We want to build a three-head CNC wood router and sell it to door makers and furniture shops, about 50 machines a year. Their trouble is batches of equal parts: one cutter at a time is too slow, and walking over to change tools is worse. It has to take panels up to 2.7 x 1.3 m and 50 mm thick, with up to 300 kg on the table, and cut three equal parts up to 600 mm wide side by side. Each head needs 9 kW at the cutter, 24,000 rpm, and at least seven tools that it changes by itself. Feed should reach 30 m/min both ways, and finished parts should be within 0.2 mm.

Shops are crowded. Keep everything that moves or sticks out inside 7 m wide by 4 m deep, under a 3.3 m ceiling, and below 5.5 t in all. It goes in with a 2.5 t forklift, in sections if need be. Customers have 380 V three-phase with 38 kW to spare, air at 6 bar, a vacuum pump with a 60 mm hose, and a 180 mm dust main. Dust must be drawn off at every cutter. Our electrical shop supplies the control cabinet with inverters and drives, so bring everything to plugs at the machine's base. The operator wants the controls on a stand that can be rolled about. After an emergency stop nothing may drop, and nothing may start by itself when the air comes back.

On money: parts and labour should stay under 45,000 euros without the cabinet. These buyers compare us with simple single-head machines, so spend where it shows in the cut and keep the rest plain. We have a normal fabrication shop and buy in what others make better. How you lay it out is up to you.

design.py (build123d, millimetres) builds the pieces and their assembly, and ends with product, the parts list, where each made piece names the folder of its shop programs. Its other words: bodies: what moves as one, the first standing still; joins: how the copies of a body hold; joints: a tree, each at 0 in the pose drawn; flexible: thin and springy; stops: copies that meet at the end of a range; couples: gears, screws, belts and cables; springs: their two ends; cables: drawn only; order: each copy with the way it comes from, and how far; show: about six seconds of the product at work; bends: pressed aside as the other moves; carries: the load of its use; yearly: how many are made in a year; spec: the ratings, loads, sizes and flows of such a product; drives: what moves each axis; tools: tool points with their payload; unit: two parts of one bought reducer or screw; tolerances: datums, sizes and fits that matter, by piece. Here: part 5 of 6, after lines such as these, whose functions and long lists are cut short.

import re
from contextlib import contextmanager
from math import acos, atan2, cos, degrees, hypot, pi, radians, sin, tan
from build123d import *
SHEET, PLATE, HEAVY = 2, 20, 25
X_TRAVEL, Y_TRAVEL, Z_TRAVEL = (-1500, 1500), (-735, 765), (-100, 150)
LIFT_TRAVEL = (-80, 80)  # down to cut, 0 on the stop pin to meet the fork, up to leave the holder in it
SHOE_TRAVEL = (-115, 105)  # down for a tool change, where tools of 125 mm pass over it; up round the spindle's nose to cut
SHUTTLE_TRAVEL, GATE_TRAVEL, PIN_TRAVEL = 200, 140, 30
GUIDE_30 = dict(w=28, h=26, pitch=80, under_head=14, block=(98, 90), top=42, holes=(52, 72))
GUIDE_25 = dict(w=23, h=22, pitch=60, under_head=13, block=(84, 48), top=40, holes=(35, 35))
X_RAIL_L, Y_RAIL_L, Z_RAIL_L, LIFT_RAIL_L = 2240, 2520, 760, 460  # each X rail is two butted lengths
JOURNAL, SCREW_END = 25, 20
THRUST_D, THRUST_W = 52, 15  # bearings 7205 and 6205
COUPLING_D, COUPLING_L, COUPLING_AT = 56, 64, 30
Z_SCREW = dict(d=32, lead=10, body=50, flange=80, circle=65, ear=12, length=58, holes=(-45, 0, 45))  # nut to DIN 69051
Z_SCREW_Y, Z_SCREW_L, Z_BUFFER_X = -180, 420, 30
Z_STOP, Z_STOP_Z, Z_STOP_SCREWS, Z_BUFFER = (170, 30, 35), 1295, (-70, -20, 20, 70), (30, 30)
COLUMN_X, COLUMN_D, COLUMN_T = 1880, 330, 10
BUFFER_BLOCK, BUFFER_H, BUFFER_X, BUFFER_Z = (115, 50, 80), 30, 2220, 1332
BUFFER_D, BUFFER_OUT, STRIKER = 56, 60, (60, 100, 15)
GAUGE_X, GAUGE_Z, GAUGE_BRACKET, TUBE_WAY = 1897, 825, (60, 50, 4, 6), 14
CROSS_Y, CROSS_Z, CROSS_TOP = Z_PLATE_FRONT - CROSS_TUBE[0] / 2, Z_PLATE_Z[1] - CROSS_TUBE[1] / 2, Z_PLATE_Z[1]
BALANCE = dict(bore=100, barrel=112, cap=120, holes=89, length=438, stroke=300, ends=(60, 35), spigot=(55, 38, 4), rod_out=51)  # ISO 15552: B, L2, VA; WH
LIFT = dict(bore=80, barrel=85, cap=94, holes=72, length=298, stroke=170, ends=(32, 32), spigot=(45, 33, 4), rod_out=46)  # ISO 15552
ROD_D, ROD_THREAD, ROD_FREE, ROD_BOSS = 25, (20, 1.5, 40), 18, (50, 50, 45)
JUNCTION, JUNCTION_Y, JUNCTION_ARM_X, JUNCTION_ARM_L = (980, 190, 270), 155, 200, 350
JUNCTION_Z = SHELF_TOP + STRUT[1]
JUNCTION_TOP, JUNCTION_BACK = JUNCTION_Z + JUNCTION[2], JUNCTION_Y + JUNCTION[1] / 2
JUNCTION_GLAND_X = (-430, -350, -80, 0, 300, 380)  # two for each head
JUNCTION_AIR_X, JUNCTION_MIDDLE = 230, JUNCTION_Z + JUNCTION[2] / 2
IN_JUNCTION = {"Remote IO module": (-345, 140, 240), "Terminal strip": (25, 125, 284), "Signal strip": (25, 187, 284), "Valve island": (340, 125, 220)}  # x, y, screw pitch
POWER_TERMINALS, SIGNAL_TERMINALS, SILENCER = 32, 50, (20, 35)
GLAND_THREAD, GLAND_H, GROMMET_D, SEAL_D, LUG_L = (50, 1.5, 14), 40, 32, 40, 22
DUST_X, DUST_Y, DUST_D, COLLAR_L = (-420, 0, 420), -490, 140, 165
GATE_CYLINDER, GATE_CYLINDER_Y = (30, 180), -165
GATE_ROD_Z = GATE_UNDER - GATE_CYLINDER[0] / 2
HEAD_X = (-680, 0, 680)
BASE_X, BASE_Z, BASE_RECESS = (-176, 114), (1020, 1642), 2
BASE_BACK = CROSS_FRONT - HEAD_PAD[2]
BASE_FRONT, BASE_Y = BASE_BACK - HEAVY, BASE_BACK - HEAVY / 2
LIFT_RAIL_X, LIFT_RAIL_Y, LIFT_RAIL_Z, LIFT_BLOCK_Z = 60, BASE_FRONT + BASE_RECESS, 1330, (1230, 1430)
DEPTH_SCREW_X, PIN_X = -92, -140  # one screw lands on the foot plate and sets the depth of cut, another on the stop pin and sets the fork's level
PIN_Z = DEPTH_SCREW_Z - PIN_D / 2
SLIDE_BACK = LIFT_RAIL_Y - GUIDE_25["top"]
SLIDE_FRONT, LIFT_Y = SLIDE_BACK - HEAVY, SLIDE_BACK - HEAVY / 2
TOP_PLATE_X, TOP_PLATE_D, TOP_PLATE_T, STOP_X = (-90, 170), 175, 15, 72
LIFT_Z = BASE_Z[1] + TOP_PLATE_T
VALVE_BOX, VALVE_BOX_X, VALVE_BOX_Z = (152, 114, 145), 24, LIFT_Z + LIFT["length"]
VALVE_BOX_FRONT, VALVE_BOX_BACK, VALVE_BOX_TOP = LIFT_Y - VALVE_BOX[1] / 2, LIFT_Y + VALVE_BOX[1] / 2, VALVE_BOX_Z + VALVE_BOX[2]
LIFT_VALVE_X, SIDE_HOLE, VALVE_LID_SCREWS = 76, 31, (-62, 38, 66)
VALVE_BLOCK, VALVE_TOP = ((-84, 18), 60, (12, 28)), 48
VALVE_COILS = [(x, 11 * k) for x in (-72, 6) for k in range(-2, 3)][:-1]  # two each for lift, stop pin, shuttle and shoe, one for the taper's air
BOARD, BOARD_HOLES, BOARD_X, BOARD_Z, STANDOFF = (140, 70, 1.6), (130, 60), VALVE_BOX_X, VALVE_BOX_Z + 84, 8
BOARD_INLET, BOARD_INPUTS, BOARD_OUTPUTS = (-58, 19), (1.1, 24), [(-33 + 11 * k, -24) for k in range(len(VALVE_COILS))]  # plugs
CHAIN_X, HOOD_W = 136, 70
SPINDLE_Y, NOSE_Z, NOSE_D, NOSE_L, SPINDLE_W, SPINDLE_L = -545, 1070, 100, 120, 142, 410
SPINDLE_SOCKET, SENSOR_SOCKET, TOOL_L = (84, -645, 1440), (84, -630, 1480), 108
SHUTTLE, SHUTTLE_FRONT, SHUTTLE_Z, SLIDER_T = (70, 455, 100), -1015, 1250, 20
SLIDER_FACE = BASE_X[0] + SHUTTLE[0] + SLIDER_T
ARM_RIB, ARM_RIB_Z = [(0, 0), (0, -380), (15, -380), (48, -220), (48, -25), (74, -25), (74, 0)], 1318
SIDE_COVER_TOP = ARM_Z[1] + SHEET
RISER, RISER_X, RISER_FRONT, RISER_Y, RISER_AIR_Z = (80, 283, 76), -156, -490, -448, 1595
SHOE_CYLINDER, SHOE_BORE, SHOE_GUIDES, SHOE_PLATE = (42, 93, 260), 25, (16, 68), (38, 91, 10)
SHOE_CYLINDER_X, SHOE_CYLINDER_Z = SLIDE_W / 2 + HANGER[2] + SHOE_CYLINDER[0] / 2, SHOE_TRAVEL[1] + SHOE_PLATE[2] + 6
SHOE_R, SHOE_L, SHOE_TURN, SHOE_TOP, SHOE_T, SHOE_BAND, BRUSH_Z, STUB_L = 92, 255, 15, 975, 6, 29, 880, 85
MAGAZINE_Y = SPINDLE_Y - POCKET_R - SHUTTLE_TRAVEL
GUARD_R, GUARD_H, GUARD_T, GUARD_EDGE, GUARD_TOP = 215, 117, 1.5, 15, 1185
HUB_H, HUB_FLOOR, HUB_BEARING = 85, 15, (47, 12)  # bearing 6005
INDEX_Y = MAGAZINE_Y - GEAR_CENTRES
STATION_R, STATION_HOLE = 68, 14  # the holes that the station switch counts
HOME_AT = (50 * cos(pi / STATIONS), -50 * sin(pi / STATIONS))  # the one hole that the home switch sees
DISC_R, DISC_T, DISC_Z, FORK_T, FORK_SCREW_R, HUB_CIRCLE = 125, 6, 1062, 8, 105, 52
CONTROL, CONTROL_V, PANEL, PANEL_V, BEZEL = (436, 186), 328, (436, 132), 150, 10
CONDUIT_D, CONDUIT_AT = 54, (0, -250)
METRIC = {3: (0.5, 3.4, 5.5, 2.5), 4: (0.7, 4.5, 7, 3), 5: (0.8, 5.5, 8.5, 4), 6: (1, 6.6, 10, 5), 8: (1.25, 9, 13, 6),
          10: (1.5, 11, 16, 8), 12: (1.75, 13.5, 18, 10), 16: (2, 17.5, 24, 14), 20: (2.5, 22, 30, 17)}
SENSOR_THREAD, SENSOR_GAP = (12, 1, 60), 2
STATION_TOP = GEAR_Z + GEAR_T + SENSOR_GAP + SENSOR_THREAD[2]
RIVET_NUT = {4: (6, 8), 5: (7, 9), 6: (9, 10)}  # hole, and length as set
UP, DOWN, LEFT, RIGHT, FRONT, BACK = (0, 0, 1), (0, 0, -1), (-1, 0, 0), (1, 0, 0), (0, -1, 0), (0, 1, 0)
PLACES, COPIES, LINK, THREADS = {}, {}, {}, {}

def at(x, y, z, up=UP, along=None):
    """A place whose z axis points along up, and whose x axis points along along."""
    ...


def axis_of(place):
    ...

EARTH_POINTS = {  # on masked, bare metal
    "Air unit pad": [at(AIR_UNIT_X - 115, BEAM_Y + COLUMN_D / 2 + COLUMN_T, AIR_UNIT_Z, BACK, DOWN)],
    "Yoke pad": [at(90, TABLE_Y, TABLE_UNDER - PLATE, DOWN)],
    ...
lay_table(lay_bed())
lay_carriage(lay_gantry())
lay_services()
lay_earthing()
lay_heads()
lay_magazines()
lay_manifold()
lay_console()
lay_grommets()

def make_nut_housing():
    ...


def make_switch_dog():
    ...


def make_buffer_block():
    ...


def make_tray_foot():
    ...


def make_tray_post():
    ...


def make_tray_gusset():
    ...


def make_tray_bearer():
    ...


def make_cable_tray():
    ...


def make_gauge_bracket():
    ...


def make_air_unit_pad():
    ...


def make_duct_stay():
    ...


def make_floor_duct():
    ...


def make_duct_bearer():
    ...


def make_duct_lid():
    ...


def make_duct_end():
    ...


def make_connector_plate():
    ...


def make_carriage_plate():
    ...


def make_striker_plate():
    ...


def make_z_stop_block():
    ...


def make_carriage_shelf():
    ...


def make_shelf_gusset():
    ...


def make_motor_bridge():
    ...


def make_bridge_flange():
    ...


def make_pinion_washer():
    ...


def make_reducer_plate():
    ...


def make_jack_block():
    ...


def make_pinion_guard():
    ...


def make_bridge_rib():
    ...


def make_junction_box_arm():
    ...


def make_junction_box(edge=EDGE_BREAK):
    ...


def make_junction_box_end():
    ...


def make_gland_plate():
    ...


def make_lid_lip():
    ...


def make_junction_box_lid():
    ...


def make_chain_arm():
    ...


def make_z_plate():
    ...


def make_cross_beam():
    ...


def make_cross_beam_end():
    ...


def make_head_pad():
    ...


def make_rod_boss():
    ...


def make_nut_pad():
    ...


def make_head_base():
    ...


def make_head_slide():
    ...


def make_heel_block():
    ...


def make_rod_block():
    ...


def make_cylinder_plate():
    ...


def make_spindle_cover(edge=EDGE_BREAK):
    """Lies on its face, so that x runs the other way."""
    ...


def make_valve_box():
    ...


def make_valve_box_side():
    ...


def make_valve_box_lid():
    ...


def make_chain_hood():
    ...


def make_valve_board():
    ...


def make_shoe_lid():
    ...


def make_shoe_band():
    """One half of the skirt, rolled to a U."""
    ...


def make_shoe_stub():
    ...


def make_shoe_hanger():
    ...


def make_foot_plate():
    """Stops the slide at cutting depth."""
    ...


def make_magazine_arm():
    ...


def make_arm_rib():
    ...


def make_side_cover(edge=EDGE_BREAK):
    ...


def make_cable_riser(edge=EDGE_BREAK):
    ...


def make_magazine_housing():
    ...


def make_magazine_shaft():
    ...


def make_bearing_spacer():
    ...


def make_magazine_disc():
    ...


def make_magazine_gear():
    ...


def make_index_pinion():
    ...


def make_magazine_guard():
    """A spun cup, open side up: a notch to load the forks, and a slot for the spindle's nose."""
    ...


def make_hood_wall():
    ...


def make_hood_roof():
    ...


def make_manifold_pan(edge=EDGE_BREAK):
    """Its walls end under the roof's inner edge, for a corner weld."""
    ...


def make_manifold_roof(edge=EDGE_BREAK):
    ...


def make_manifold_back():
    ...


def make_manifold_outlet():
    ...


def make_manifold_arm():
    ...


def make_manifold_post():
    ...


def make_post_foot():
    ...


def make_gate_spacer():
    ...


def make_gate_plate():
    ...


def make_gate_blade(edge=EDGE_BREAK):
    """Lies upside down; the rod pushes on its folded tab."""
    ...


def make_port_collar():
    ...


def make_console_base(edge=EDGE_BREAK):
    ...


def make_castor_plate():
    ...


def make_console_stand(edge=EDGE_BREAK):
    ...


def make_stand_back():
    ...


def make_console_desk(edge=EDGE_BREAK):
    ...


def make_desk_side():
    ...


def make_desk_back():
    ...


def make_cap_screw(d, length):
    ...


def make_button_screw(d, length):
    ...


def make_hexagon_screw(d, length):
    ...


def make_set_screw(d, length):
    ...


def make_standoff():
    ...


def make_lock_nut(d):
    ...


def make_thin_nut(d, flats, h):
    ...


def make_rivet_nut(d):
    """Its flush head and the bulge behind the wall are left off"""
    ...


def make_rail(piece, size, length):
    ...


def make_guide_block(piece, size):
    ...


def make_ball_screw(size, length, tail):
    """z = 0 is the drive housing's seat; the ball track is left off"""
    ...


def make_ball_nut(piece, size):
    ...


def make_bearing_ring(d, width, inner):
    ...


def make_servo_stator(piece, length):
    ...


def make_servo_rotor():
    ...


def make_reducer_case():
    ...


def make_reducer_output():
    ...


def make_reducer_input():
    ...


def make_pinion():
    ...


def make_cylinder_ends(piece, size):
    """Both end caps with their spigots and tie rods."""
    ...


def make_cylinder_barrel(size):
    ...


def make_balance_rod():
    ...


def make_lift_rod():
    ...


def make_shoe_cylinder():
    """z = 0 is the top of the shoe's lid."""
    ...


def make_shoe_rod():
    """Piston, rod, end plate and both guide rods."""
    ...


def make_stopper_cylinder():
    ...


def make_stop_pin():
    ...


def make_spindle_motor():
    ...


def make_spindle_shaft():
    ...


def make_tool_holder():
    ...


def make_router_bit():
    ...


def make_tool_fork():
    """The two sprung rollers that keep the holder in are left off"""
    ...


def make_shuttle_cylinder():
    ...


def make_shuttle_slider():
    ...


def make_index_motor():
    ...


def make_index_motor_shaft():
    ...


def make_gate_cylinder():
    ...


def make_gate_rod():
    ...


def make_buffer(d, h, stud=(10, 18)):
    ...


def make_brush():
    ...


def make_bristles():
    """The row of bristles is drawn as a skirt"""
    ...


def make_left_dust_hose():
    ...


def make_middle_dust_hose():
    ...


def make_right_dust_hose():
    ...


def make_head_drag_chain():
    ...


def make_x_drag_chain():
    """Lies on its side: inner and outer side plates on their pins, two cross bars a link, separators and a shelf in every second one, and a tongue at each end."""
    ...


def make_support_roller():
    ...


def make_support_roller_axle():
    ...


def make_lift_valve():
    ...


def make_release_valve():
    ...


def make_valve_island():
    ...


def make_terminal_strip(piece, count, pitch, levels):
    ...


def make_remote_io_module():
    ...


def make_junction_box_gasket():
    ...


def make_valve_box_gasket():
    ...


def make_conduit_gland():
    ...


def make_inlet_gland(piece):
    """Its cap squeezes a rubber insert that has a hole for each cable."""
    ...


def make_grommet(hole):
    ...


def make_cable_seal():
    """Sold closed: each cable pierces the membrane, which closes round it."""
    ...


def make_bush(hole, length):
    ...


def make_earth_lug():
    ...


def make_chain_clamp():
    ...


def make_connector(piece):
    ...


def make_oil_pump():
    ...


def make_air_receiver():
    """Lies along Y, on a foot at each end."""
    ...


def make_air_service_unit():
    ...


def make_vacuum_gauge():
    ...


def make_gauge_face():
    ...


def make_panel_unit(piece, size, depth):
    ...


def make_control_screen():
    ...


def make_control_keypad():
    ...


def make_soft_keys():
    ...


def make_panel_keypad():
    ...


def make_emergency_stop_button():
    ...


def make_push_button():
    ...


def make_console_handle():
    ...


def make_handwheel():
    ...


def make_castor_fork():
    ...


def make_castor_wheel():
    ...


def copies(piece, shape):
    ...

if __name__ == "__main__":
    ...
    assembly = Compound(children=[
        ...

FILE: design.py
        *copies("Switch dog", make_switch_dog()),  # Switch dog
        *copies("Cap screw M6x20", make_cap_screw(6, 20)),  # Cap screw M6x20
        *copies("Buffer block", make_buffer_block()),  # Buffer block
        *copies("Cap screw M10x90", make_cap_screw(10, 90)),  # Cap screw M10x90
        *copies("End buffer", make_buffer(BUFFER_D, BUFFER_H)),  # End buffer
        *copies("Carriage plate", make_carriage_plate()),  # Carriage plate
        *copies("Carriage shelf", make_carriage_shelf()),  # Carriage shelf
        *copies("Shelf gusset", make_shelf_gusset()),  # Shelf gusset
        *copies("Z stop block", make_z_stop_block()),  # Z stop block
        *copies("Z buffer", make_buffer(*Z_BUFFER, (8, 12))),  # Z buffer
        *copies("Striker plate", make_striker_plate()),  # Striker plate
        *copies("Bridge flange", make_bridge_flange()),  # Bridge flange
        *copies("Motor bridge", make_motor_bridge()),  # Motor bridge
        *copies("Bridge rib", make_bridge_rib()),  # Bridge rib
        *copies("Jack block", make_jack_block()),  # Jack block
        *copies("Junction box arm", make_junction_box_arm()),  # Junction box arm
        *copies("Reducer plate", make_reducer_plate()),  # Reducer plate
        *copies("Pinion guard", make_pinion_guard()),  # Pinion guard
        *copies("Lock nut M12", make_lock_nut(12)),  # Lock nut M12
        *copies("Stop screw M12x35", make_hexagon_screw(12, 35)),  # Stop screw M12x35
        *copies("Reducer case", make_reducer_case()),  # Reducer case
        *copies("Reducer output", make_reducer_output()),  # Reducer output
        *copies("Reducer input", make_reducer_input()),  # Reducer input
        *copies("Pinion", make_pinion()),  # Pinion
        *copies("Pinion washer", make_pinion_washer()),  # Pinion washer
        *copies("Cap screw M12x30", make_cap_screw(12, 30)),  # Cap screw M12x30
        *copies("X servo stator", make_servo_stator("X servo stator", 190)),  # X servo stator
        *copies("X servo rotor", make_servo_rotor()),  # X servo rotor
        *copies("Oil pump", make_oil_pump()),  # Oil pump
        *copies("Z rail", make_rail("Z rail", GUIDE_30, Z_RAIL_L)),  # Z rail
        *copies("Z plate", make_z_plate()),  # Z plate
        *copies("Cross beam", make_cross_beam()),  # Cross beam
        *copies("Cross beam end", make_cross_beam_end()),  # Cross beam end
        *copies("Head pad", make_head_pad()),  # Head pad
        *copies("Rod boss", make_rod_boss()),  # Rod boss
        *copies("Nut pad", make_nut_pad()),  # Nut pad
        *copies("Nut housing", make_nut_housing()),  # Nut housing
        *copies("Cap screw M10x50", make_cap_screw(10, 50)),  # Cap screw M10x50
        *copies("Z ball screw", make_ball_screw(Z_SCREW, Z_SCREW_L, tail=False)),  # Z ball screw
        *copies("Z ball nut", make_ball_nut("Z ball nut", Z_SCREW)),  # Z ball nut
        *copies("Z servo stator", make_servo_stator("Z servo stator", 215)),  # Z servo stator
        *copies("Z servo rotor", make_servo_rotor()),  # Z servo rotor
        *copies("Thin nut M20x1.5", make_thin_nut(ROD_THREAD[0], 30, 10)),  # Thin nut M20x1.5
        *copies("Balance cylinder", make_cylinder_ends("Balance cylinder", BALANCE)),  # Balance cylinder
        *copies("Balance cylinder barrel", make_cylinder_barrel(BALANCE)),  # Balance cylinder barrel
        *copies("Balance rod", make_balance_rod()),  # Balance rod
        *copies("Tray foot", make_tray_foot()),  # Tray foot
        *copies("Tray post", make_tray_post()),  # Tray post
        *copies("Tray gusset", make_tray_gusset()),  # Tray gusset
        *copies("Cap screw M10x25", make_cap_screw(10, 25)),  # Cap screw M10x25
        *copies("Tray bearer", make_tray_bearer()),  # Tray bearer
        *copies("Cable tray", make_cable_tray()),  # Cable tray
        *copies("Junction box", make_junction_box()),  # Junction box
        *copies("Junction box end", make_junction_box_end()),  # Junction box end
        *copies("Gland plate", make_gland_plate()),  # Gland plate
        *copies("Lid lip", make_lid_lip()),  # Lid lip
        *copies("Chain arm", make_chain_arm()),  # Chain arm
        *copies("Terminal strip", make_terminal_strip("Terminal strip", POWER_TERMINALS, 8.2, 1)),  # Terminal strip
        *copies("Signal strip", make_terminal_strip("Signal strip", SIGNAL_TERMINALS, 5.2, 3)),  # Signal strip
        *copies("Remote IO module", make_remote_io_module()),  # Remote IO module
        *copies("Rivet nut M5", make_rivet_nut(5)),  # Rivet nut M5
        *copies("Button screw M5x12", make_button_screw(5, 12)),  # Button screw M5x12
        *copies("Valve island", make_valve_island()),  # Valve island
        *copies("Gland nut", make_thin_nut(GLAND_THREAD[0], 58, 8)),  # Gland nut
        *copies("Conduit gland", make_conduit_gland()),  # Conduit gland
        *copies("Junction box lid", make_junction_box_lid()),  # Junction box lid
        *copies("Junction box gasket", make_junction_box_gasket()),  # Junction box gasket
        *copies("X drag chain", make_x_drag_chain()),  # X drag chain
        *copies("Chain clamp", make_chain_clamp()),  # Chain clamp
        *copies("Support roller axle", make_support_roller_axle()),  # Support roller axle
        *copies("Support roller", make_support_roller()),  # Support roller
        *copies("Signal gland", make_inlet_gland("Signal gland")),  # Signal gland
        *copies("Power gland", make_inlet_gland("Power gland")),  # Power gland
        *copies("Gauge bracket", make_gauge_bracket()),  # Gauge bracket
        *copies("Tube bush", make_bush(TUBE_WAY, GAUGE_BRACKET[2] + COLUMN_T)),  # Tube bush
        *copies("Vacuum gauge", make_vacuum_gauge()),  # Vacuum gauge
        *copies("Gauge face", make_gauge_face()),  # Gauge face
        *copies("Air unit pad", make_air_unit_pad()),  # Air unit pad
        *copies("Air service unit", make_air_service_unit()),  # Air service unit
        *copies("Air receiver", make_air_receiver()),  # Air receiver
        *copies("Duct stay", make_duct_stay()),  # Duct stay
        *copies("Floor duct", make_floor_duct()),  # Floor duct
        *copies("Duct bearer", make_duct_bearer()),  # Duct bearer
        *copies("Duct end", make_duct_end()),  # Duct end
        *copies("Connector plate", make_connector_plate()),  # Connector plate
        *copies("Base connector", make_connector("Base connector")),  # Base connector
        *copies("Signal connector", make_connector("Signal connector")),  # Signal connector
        *copies("Rivet nut M4", make_rivet_nut(4)),  # Rivet nut M4
        *copies("Cap screw M4x12", make_cap_screw(4, 12)),  # Cap screw M4x12
        *copies("Duct lid", make_duct_lid()),  # Duct lid
        *copies("Earth lug", make_earth_lug()),  # Earth lug
        *copies("Cap screw M6x10", make_cap_screw(6, 10)),  # Cap screw M6x10
        *copies("Head base", make_head_base()),  # Head base
        *copies("Heel block", make_heel_block()),  # Heel block
        *copies("Lift rail", make_rail("Lift rail", GUIDE_25, LIFT_RAIL_L)),  # Lift rail
        *copies("Guide block 25", make_guide_block("Guide block 25", GUIDE_25)),  # Guide block 25
        *copies("Head slide", make_head_slide()),  # Head slide
        *copies("Stopper cylinder", make_stopper_cylinder()),  # Stopper cylinder
        *copies("Stop pin", make_stop_pin()),  # Stop pin
        *copies("Cap screw M8x40", make_cap_screw(8, 40)),  # Cap screw M8x40
        *copies("Rod block", make_rod_block()),  # Rod block
        *copies("Cylinder plate", make_cylinder_plate()),  # Cylinder plate
        *copies("Lift cylinder", make_cylinder_ends("Lift cylinder", LIFT)),  # Lift cylinder
        *copies("Lift cylinder barrel", make_cylinder_barrel(LIFT)),  # Lift cylinder barrel
        *copies("Lift rod", make_lift_rod()),  # Lift rod
        *copies("Cap screw M10x30", make_cap_screw(10, 30)),  # Cap screw M10x30
        *copies("Stop screw M12x100", make_hexagon_screw(12, 100)),  # Stop screw M12x100
        *copies("Stop screw M12x120", make_hexagon_screw(12, 120)),  # Stop screw M12x120
        *copies("Spindle motor", make_spindle_motor()),  # Spindle motor
        *copies("Spindle shaft", make_spindle_shaft()),  # Spindle shaft
        *copies("Tool holder", make_tool_holder()),  # Tool holder
        *copies("Router bit", make_router_bit()),  # Router bit
        *copies("Spindle cover", make_spindle_cover()),  # Spindle cover
        *copies("Release valve", make_release_valve()),  # Release valve
        *copies("Shoe lid", make_shoe_lid()),  # Shoe lid
        *copies("Shoe band", make_shoe_band()),  # Shoe band
        *copies("Shoe stub", make_shoe_stub()),  # Shoe stub
        *copies("Shoe hanger", make_shoe_hanger()),  # Shoe hanger
        *copies("Shoe cylinder", make_shoe_cylinder()),  # Shoe cylinder
        *copies("Shoe rod", make_shoe_rod()),  # Shoe rod
        *copies("Cap screw M5x50", make_cap_screw(5, 50)),  # Cap screw M5x50
        *copies("Foot plate", make_foot_plate()),  # Foot plate
        *copies("Brush", make_brush()),  # Brush
        *copies("Bristles", make_bristles()),  # Bristles
        *copies("Button screw M4x8", make_button_screw(4, 8)),  # Button screw M4x8
        *copies("Head drag chain", make_head_drag_chain()),  # Head drag chain
        *copies("Valve box", make_valve_box()),  # Valve box
        *copies("Valve box side", make_valve_box_side()),  # Valve box side
        *copies("Chain hood", make_chain_hood()),  # Chain hood
        *copies("Grommet", make_grommet(GROMMET_D)),  # Grommet
        *copies("Cable seal", make_cable_seal()),  # Cable seal
        *copies("Cap screw M10x16", make_cap_screw(10, 16)),  # Cap screw M10x16
        *copies("Lift valve", make_lift_valve()),  # Lift valve
        *copies("Standoff", make_standoff()),  # Standoff
        *copies("Valve board", make_valve_board()),  # Valve board
        *copies("Cap screw M3x6", make_cap_screw(3, 6)),  # Cap screw M3x6
        *copies("Valve box lid", make_valve_box_lid()),  # Valve box lid
        *copies("Valve box gasket", make_valve_box_gasket()),  # Valve box gasket
        *copies("Button screw M4x12", make_button_screw(4, 12)),  # Button screw M4x12
        *copies("Magazine arm", make_magazine_arm()),  # Magazine arm
        *copies("Arm rib", make_arm_rib()),  # Arm rib
        *copies("Shuttle cylinder", make_shuttle_cylinder()),  # Shuttle cylinder
        *copies("Shuttle slider", make_shuttle_slider()),  # Shuttle slider
        *copies("Magazine housing", make_magazine_housing()),  # Magazine housing
        *copies("Magazine bearing outer ring", make_bearing_ring(*HUB_BEARING, inner=False)),  # Magazine bearing outer ring
        *copies("Magazine bearing inner ring", make_bearing_ring(*HUB_BEARING, inner=True)),  # Magazine bearing inner ring
        *copies("Bearing spacer", make_bearing_spacer()),  # Bearing spacer
        *copies("Index motor", make_index_motor()),  # Index motor
        *copies("Index motor shaft", make_index_motor_shaft()),  # Index motor shaft
        *copies("Cap screw M5x55", make_cap_screw(5, 55)),  # Cap screw M5x55
        *copies("Magazine guard", make_magazine_guard()),  # Magazine guard
        *copies("Index pinion", make_index_pinion()),  # Index pinion
        *copies("Set screw M6x10", make_set_screw(6, 10)),  # Set screw M6x10
        *copies("Magazine shaft", make_magazine_shaft()),  # Magazine shaft
        *copies("Magazine gear", make_magazine_gear()),  # Magazine gear
        *copies("Magazine disc", make_magazine_disc()),  # Magazine disc
        *copies("Tool fork", make_tool_fork()),  # Tool fork
        *copies("Hood wall", make_hood_wall()),  # Hood wall
        *copies("Hood roof", make_hood_roof()),  # Hood roof
        *copies("Side cover", make_side_cover()),  # Side cover
        *copies("Cable riser", make_cable_riser()),  # Cable riser
        *copies("Manifold pan", make_manifold_pan()),  # Manifold pan
        *copies("Manifold back", make_manifold_back()),  # Manifold back
        *copies("Manifold roof", make_manifold_roof()),  # Manifold roof
        *copies("Manifold outlet", make_manifold_outlet()),  # Manifold outlet
        *copies("Manifold arm", make_manifold_arm()),  # Manifold arm
        *copies("Manifold post", make_manifold_post()),  # Manifold post
        *copies("Post foot", make_post_foot()),  # Post foot
        *copies("Gate spacer", make_gate_spacer()),  # Gate spacer
        *copies("Gate plate", make_gate_plate()),  # Gate plate
        *copies("Port collar", make_port_collar()),  # Port collar
        *copies("Button screw M5x16", make_button_screw(5, 16)),  # Button screw M5x16
        *copies("Gate cylinder", make_gate_cylinder()),  # Gate cylinder
        *copies("Gate rod", make_gate_rod()),  # Gate rod
        *copies("Cap screw M4x35", make_cap_screw(4, 35)),  # Cap screw M4x35
        *copies("Gate blade", make_gate_blade()),  # Gate blade
        *copies("Cap screw M10x20", make_cap_screw(10, 20)),  # Cap screw M10x20
        *copies("Left dust hose", make_left_dust_hose()),  # Left dust hose
        *copies("Middle dust hose", make_middle_dust_hose()),  # Middle dust hose
        *copies("Right dust hose", make_right_dust_hose()),  # Right dust hose
        *copies("Console base", make_console_base()),  # Console base
        *copies("Castor plate", make_castor_plate()),  # Castor plate
        *copies("Console stand", make_console_stand()),  # Console stand
        *copies("Stand back", make_stand_back()),  # Stand back
        *copies("Console desk", make_console_desk()),  # Console desk
        *copies("Desk side", make_desk_side()),  # Desk side
        *copies("Console handle", make_console_handle()),  # Console handle
        *copies("Desk back", make_desk_back()),  # Desk back
        *copies("CNC control", make_panel_unit("CNC control", CONTROL, 70)),  # CNC control
        *copies("Control keypad", make_control_keypad()),  # Control keypad
        *copies("Control screen", make_control_screen()),  # Control screen
        *copies("Soft keys", make_soft_keys()),  # Soft keys
        *copies("Machine panel", make_panel_unit("Machine panel", PANEL, 45)),  # Machine panel
        *copies("Panel keypad", make_panel_keypad()),  # Panel keypad
        *copies("Emergency stop button", make_emergency_stop_button()),  # Emergency stop button
        *copies("Start button", make_push_button()),  # Start button
        *copies("Off button", make_push_button()),  # Off button
        *copies("Handwheel", make_handwheel()),  # Handwheel
        *copies("Castor fork", make_castor_fork()),  # Castor fork
        *copies("Castor wheel", make_castor_wheel()),  # Castor wheel
        *copies("Cable bush", make_bush(GROMMET_D, TOP_PLATE_T)),  # Cable bush
        *copies("Conduit grommet", make_grommet(CONDUIT_D + 6)),  # Conduit grommet
    ])


# ---------------------------------------------------------------- Product
GREY, BLUE, BLACK = "#8b938f paint", "#1760b8 paint", "black paint"
STEEL, DC01, ALUMINIUM = "mild steel S235", "steel DC01", "aluminium 6061-T6"


def thread(male, d, pitch, z0, z1):
    return [{"male": male, "d": d, "pitch": pitch, "from": [0, 0, z0], "to": [0, 0, z1]}]


SHAFT_TOP = GUARD_TOP - DISC_Z + HUB_H
NUT_THREADS = {
    "Y ball screw": thread(True, JOURNAL, 1.5, 2 * THRUST_W - PLATE - 2, COUPLING_AT - 4),
    "Z ball screw": thread(True, JOURNAL, 1.5, 2 * THRUST_W - PLATE - 2, COUPLING_AT - 4),
    "Magazine shaft": thread(True, JOURNAL, 1.5, SHAFT_TOP - 2, SHAFT_TOP + 14),
    "Shaft nut KM5": thread(False, JOURNAL, 1.5, 0, 7),
    "Gland nut": thread(False, *GLAND_THREAD[:2], 0, 8),
    "Switch nut": thread(False, *SENSOR_THREAD[:2], 0, 4),
    "Thin nut M20x1.5": thread(False, *ROD_THREAD[:2], 0, 10),
    **{f"Rivet nut M{d}": thread(False, d, METRIC[d][0], 0, -length) for d, (_, length) in RIVET_NUT.items()},
}


def threads_of(piece):
    found = THREADS.get(piece, []) + NUT_THREADS.get(piece, [])
    return {"threads": found} if found else {}


def made(material, finish, *pieces):
    return {piece: {"folder": piece.lower().replace(" ", "_"), "material": material, "finish": finish, **threads_of(piece)} for piece in pieces}


def bought(name, *parts):
    """The parts of one bought unit, each (piece, finish, material, grams)."""
    return {piece: {"bought": name, "finish": finish, "material": material, "grams": grams, **threads_of(piece)} for piece, finish, material, grams in parts}


def fasteners():
    """Screws and shaft nuts go in with medium thread lock, which also seals those in the vacuum header; earth screws go in dry."""
    standards = {"Cap screw": "ISO4762", "Button screw": "ISO7380", "Levelling screw": "ISO4017", "Stop screw": "ISO4017", "Set screw": "ISO4026", "Lock nut": "ISO4032"}
    return {piece: {"bought": piece.replace(kind, standard), "finish": "blackened steel"} for piece in PLACES for kind, standard in standards.items() if piece.startswith(kind)}


def joint(name, kind, carrier, moves, place, axis, travel=None, **words):
    return {"name": name, "type": kind, "on": carrier, "moves": moves, "at": place, "axis": axis, **({"range": travel} if travel else {}), **words}

def head_joints(n, x):
    return [
        joint(f"stop pin {n}", "slide", "Z slide", f"stop pin {n}", (x + PIN_X, BASE_Y, PIN_Z), BACK, (0, PIN_TRAVEL)),
        # Only the way down waits for the stop pin, and the control allows it only with the shuttle out
        joint(f"lift {n}", "slide", "Z slide", f"lift {n}", (x, SLIDE_BACK, LIFT_RAIL_Z), UP, LIFT_TRAVEL, after={f"stop pin {n}": PIN_TRAVEL}),
        joint(f"spindle {n}", "hinge", f"lift {n}", f"spindle {n}", (x, SPINDLE_Y, NOSE_Z + NOSE_L), DOWN),
        joint(f"shoe {n}", "slide", f"lift {n}", f"shoe {n}", (x + SHOE_CYLINDER_X, LIFT_Y, SHOE_TOP + SHOE_CYLINDER_Z), UP, SHOE_TRAVEL, after={"Z": Z_TRAVEL[1]}),
        joint(f"shuttle {n}", "slide", "Z slide", f"shuttle {n}", (x + SLIDER_FACE, MAGAZINE_Y, SHUTTLE_Z), BACK, (0, SHUTTLE_TRAVEL)),
        joint(f"index {n}", "hinge", f"shuttle {n}", f"index {n}", (x, INDEX_Y, GUARD_TOP + HUB_FLOOR), UP),
        joint(f"magazine {n}", "hinge", f"shuttle {n}", f"magazine {n}", (x, MAGAZINE_Y, GUARD_TOP + HUB_H / 2), UP),
        joint(f"gate {n}", "slide", "carriage", f"gate {n}", (DUST_X[n - 1], DUST_Y + GATE_CYLINDER_Y, GATE_ROD_Z), FRONT, (0, GATE_TRAVEL)),
    ]


def head_drives(n):
    return [
        {"joint": f"lift {n}", "by": [f"Lift cylinder-{n}", f"Lift rod-{n}"], "rated": 2400, "peak": 2700, "speed": 150, "brake": True},  # the valve's centre vents both pilots, and the check valves shut
        {"joint": f"stop pin {n}", "by": [f"Stopper cylinder-{n}", f"Stop pin-{n}"], "rated": 600, "peak": 690, "speed": 200},
        {"joint": f"spindle {n}", "by": [f"Spindle motor-{n}", f"Spindle shaft-{n}"], "rated": 7.2, "peak": 8.6, "speed": 24000 * 6},
        {"joint": f"shoe {n}", "by": [f"Shoe cylinder-{n}", f"Shoe rod-{n}"], "rated": 200, "peak": 225, "speed": 300, "brake": True},
        {"joint": f"shuttle {n}", "by": [f"Shuttle cylinder-{n}", f"Shuttle slider-{n}"], "rated": 680, "peak": 750, "speed": 300},
        {"joint": f"magazine {n}", "by": [f"Index motor-{n}", f"Index motor shaft-{n}"], "rated": 19, "peak": 30, "speed": 90, "brake": True},
        {"joint": f"gate {n}", "by": [f"Gate cylinder-{n}", f"Gate rod-{n}"], "rated": 130, "peak": 140, "speed": 200},
    ]


def all_heads(**moves):
    return {f"{name.replace('_', ' ')} {n}": value for name, value in moves.items() for n in NUMBERS}


NUMBERS = range(1, len(HEAD_X) + 1)


def cable(d, *runs, finish="black rubber"):
    """Runs are (link, points); a point may end in its direction, else it heads from the point before to the next."""
    stops = [(link, Vector(*point[:3]), point[3:]) for link, points in runs for point in points]
    ways = [way[0] if way else tuple(round(v, 3) for v in ((stops[min(k + 1, len(stops) - 1)][1] - stops[max(k - 1, 0)][1]).normalized())) for k, (_, _, way) in enumerate(stops)]
    return {"d": d, "finish": finish, "through": [[link, tuple(point), way] for (link, point, _), way in zip(stops, ways)]}


def backward(points):
    return [(*point[:3], *[tuple(-v + 0.0 for v in way) for way in point[3:]]) for point in reversed(points)]


def from_lug(piece, k=0):
    mouth = EARTH_POINTS[piece][k] * at(LUG_L, 0, 3.5, RIGHT)
    return [(*mouth.position, axis_of(mouth))]


def to_lug(piece, k=0):
    return backward(from_lug(piece, k))


EARTH = "#6f9a1e plastic"
GLAND_Y, ISLAND_Z = JUNCTION_Y - 50, JUNCTION_Z + 77
POWER_ROW, SIGNAL_ROW = (IN_JUNCTION["Terminal strip"][1], JUNCTION_Z + 50, UP), (IN_JUNCTION["Signal strip"][1], JUNCTION_Z + 74, UP)
STRIP_Y, STRIP_Z, STRIP_ENDS = *POWER_ROW[:2], (-105, 155)
ARCHES = [((-690, -200, 2420), -880, (-550, -170, 2530)),  # crown of the lower conduit, its x above the head, crown of the upper one
          ((-112, -180, 2425), -162, (-45, -170, 2545)),
          ((485, -180, 2445), 585, (490, -170, 2570))]


def head_cables(n, x):
    slide, lift, shuttle = "Z slide", f"lift {n}", f"shuttle {n}"
    side = -1 if n < 3 else 1
    low_crown, low_x, high_crown = ARCHES[n - 1]
    low_gland, high_gland = JUNCTION_GLAND_X[2 * n - 2:2 * n][::-side]
    board_y, port, middle = VALVE_BOX_BACK - STANDOFF - BOARD[2], DUST_X[n - 1], VALVE_BOX_Z + VALVE_BOX[2] / 2
    valves, valve_top = x + LIFT_VALVE_X + VALVE_BLOCK[0][0], VALVE_BOX_Z + SHEET + VALVE_TOP

    def out_left(y, z):
        return [(valves, LIFT_Y + y, VALVE_BOX_Z + 22 + z, LEFT), (x - 54, LIFT_Y + y, middle - SIDE_HOLE + z, LEFT), (x - 84 - z, LIFT_Y + y, VALVE_BOX_Z + 13, DOWN)]

    def down_chain(y, z):
        return [*[(x + u, LIFT_Y + y, middle + SIDE_HOLE + z, RIGHT) for u in (66, 102)], (x + CHAIN_X + z, LIFT_Y + y, middle - 5, DOWN), (x + CHAIN_X + z, LIFT_Y + y, BASE_Z[1] - 60, DOWN)]

    def out_right(y, z):
        return [(valves + 34, LIFT_Y + 2 * y, valve_top, UP), *down_chain(y, z)]

    def up_gland(gland, u=0, v=0):
        return [(gland + u, GLAND_Y + v, JUNCTION_TOP + z, UP) for z in (-25, 15)]

    def down_gland(u, v):
        return [(x + u, LIFT_Y + v, VALVE_BOX_TOP + z, DOWN) for z in (15, -8)]

    return [
        cable(CONDUIT_D, ("carriage", [(low_gland, GLAND_Y, JUNCTION_TOP + 15, UP), low_crown]),
              (slide, [(low_x, RISER_Y, 2120), (x + RISER_X, RISER_Y, SIDE_COVER_TOP + RISER[1] + 15, DOWN)])),
        cable(CONDUIT_D, ("carriage", [(high_gland, GLAND_Y, JUNCTION_TOP + 15, UP), high_crown]), (slide, [(x, LIFT_Y, VALVE_BOX_TOP + 15, DOWN)])),
        cable(13, ("carriage", [(25 + high_gland / 5, *POWER_ROW), *up_gland(high_gland, 0, -11)])),
        *[cable(12, ("carriage", [(25 + gland / 5, *SIGNAL_ROW), *up_gland(gland, 0, 2)])) for gland in (low_gland, high_gland)],
        cable(5, ("carriage", [(10 + high_gland / 5, *POWER_ROW), *up_gland(high_gland, -12)]), finish=EARTH),
        cable(5, (slide, [*down_gland(-8, 12), (x - 12, LIFT_Y + 20, middle, DOWN), (x + 12, VALVE_BOX_BACK - 18, VALVE_BOX_Z + 40), *to_lug("Valve box", n - 1)]), finish=EARTH),
        # Spindle power, and apart from it encoder, sensors and release valve; the valve board and its nine coils
        cable(13, (slide, [*down_gland(6, 3), *down_chain(0, 8)]),
              (lift, [(x + 144, -540, 1420, FRONT), (x + 132, -605, 1428), (x + SPINDLE_SOCKET[0], *SPINDLE_SOCKET[1:], LEFT)])),
        cable(8, (slide, [*down_gland(8, -9), *down_chain(-8.5, -0.5)]),
              (lift, [(x + 130, -540, 1436, FRONT), (x + 122, -598, 1464), (x + SENSOR_SOCKET[0], *SENSOR_SOCKET[1:], LEFT)])),
        cable(5, (lift, [(x + 68, -682, 1490, RIGHT), (x + 117, -682, 1490, RIGHT)])),
        *[cable(d, (slide, [*down_gland(-10, y), (x + BOARD_X + u + 2, board_y - plug, BOARD_Z + v, BACK)])) for d, (u, v), y, plug in ((5, BOARD_INLET, 4, 11), (6, BOARD_INPUTS, -3, 7))],
        *[cable(3, (slide, [(x + BOARD_X + u, board_y - 7, BOARD_Z + v, FRONT), (x + (BOARD_X + u + LIFT_VALVE_X + coil) / 2, LIFT_Y + 18 + y / 2, valve_top + 18),
                            (x + LIFT_VALVE_X + coil, LIFT_Y + y, valve_top, DOWN)])) for (u, v), (coil, y) in zip(BOARD_OUTPUTS, VALVE_COILS)],
        # Air from the island to the head's valves, and on to the release piston and the taper
        cable(10, ("carriage", [(305 + 30 * n, STRIP_Y + 30, ISLAND_Z, UP), *up_gland(high_gland, 0, 14)])),
        cable(10, (slide, [*down_gland(-4, -13), (x - 28, LIFT_Y - 22, middle - 10, DOWN), (valves, LIFT_Y - 22, VALVE_BOX_Z + 22, RIGHT)])),
        cable(8, (slide, out_right(8.5, -0.5)), (lift, [(x + 154, -540, 1440, FRONT), (x + 145, -668, 1525, FRONT)])),
        cable(8, (lift, [(x + 120, -668, 1555, BACK), (x + 40, SPINDLE_Y, NOSE_Z + SPINDLE_L + 55, LEFT)])),
        cable(6, (slide, out_right(-4, -9)), (lift, [(x + 114, -505, 1440, DOWN), (x + 120, -545, 1325, FRONT), (x + 122, -575, 1355, UP), (x + SPINDLE_W / 2, -525, 1390, LEFT)])),
        # Air to both ends of the lift, and to shoe, stop pin, shuttle and gate; their twin tubes and reed switch leads are drawn as one
        cable(8, (slide, [*out_left(-5, -5), (x - LIFT["cap"] / 2, LIFT_Y, VALVE_BOX_Z - 14, RIGHT)])),
        cable(8, (slide, [*out_left(-6, 5), (x - 54, LIFT_Y - 6, VALVE_BOX_Z - 110, DOWN), (x - 80, LIFT_Y, LIFT_Z + 50, DOWN), (x - LIFT["cap"] / 2, LIFT_Y, LIFT_Z + 16, RIGHT)])),
        cable(6, (slide, out_right(4, -9)), (lift, [(x + 200, -364, 1440, DOWN), (x + SHOE_CYLINDER_X, LIFT_Y, SHOE_TOP + SHOE_CYLINDER_Z + SHOE_CYLINDER[2], DOWN)])),
        cable(6, (slide, [*out_left(5, -6), (x - 105, -385, 1740, DOWN), (x - 190, -367, CROSS_TOP, DOWN), (x - 205, -367, 1260, DOWN), (x + PIN_X - 35, BASE_BACK + 50, PIN_Z, RIGHT)])),
        cable(10, (slide, [*out_left(5, 4), (x - 56, LIFT_Y + 5, VALVE_BOX_Z - 110, DOWN), (x - 70, -400, 1740, DOWN), (x - 190, -395, 1675), (x - 290, -420, 1665, LEFT),
                           (x - 330, -435, 1628, DOWN), (x - 290, RISER_Y, RISER_AIR_Z - 5, RIGHT), (x - 196, RISER_Y, RISER_AIR_Z, RIGHT), (x - 164, RISER_Y, RISER_AIR_Z - 35, DOWN),
                           (x - 161, RISER_Y, SIDE_COVER_TOP - 10, DOWN), (x - 117, -510, ARM_RIB_Z + 10, DOWN), (x + BASE_X[0] + SHUTTLE[0] / 2, SHUTTLE_FRONT + SHUTTLE[1], SHUTTLE_Z, FRONT)])),
        cable(8, ("carriage", [(335 + 30 * n, STRIP_Y, ISLAND_Z, UP), *[(side * JUNCTION_AIR_X + 4 * (-1) ** n, GLAND_Y + 7, JUNCTION_TOP + z, UP) for z in (-20, 30)],
                               (side * 280, -120, 2500, UP), (side * 275, -260, 2660, FRONT), ((side * 275 + port) / 2 + 70 * (n != 2) * -side, -440, 2520),
                               (port + 95 * (1 if n == 1 else -1), -560, 2610), (port, DUST_Y - 110, GATE_ROD_Z - GATE_CYLINDER[0] / 2, UP)])),
        # Index motor, station switch and home switch
        cable(9, (slide, [(x + RISER_X, RISER_Y, SIDE_COVER_TOP + RISER[1] + 15, DOWN), (x - 150, RISER_Y, SIDE_COVER_TOP - 10, DOWN), (x - 150, -520, 1350, FRONT), (x - 140, -680, 1350, FRONT)]),
              (shuttle, [(x - 65, MAGAZINE_Y + 75, 1345, FRONT), (x, INDEX_Y + 39, 1345, FRONT)])),
        *[cable(4, (shuttle, [(x + u, MAGAZINE_Y + v, STATION_TOP, UP), (x + u - 5, MAGAZINE_Y + v - 10, 1320), (x, INDEX_Y + 25, 1370, FRONT)])) for u, v in ((STATION_R, 0), HOME_AT)],
    ]
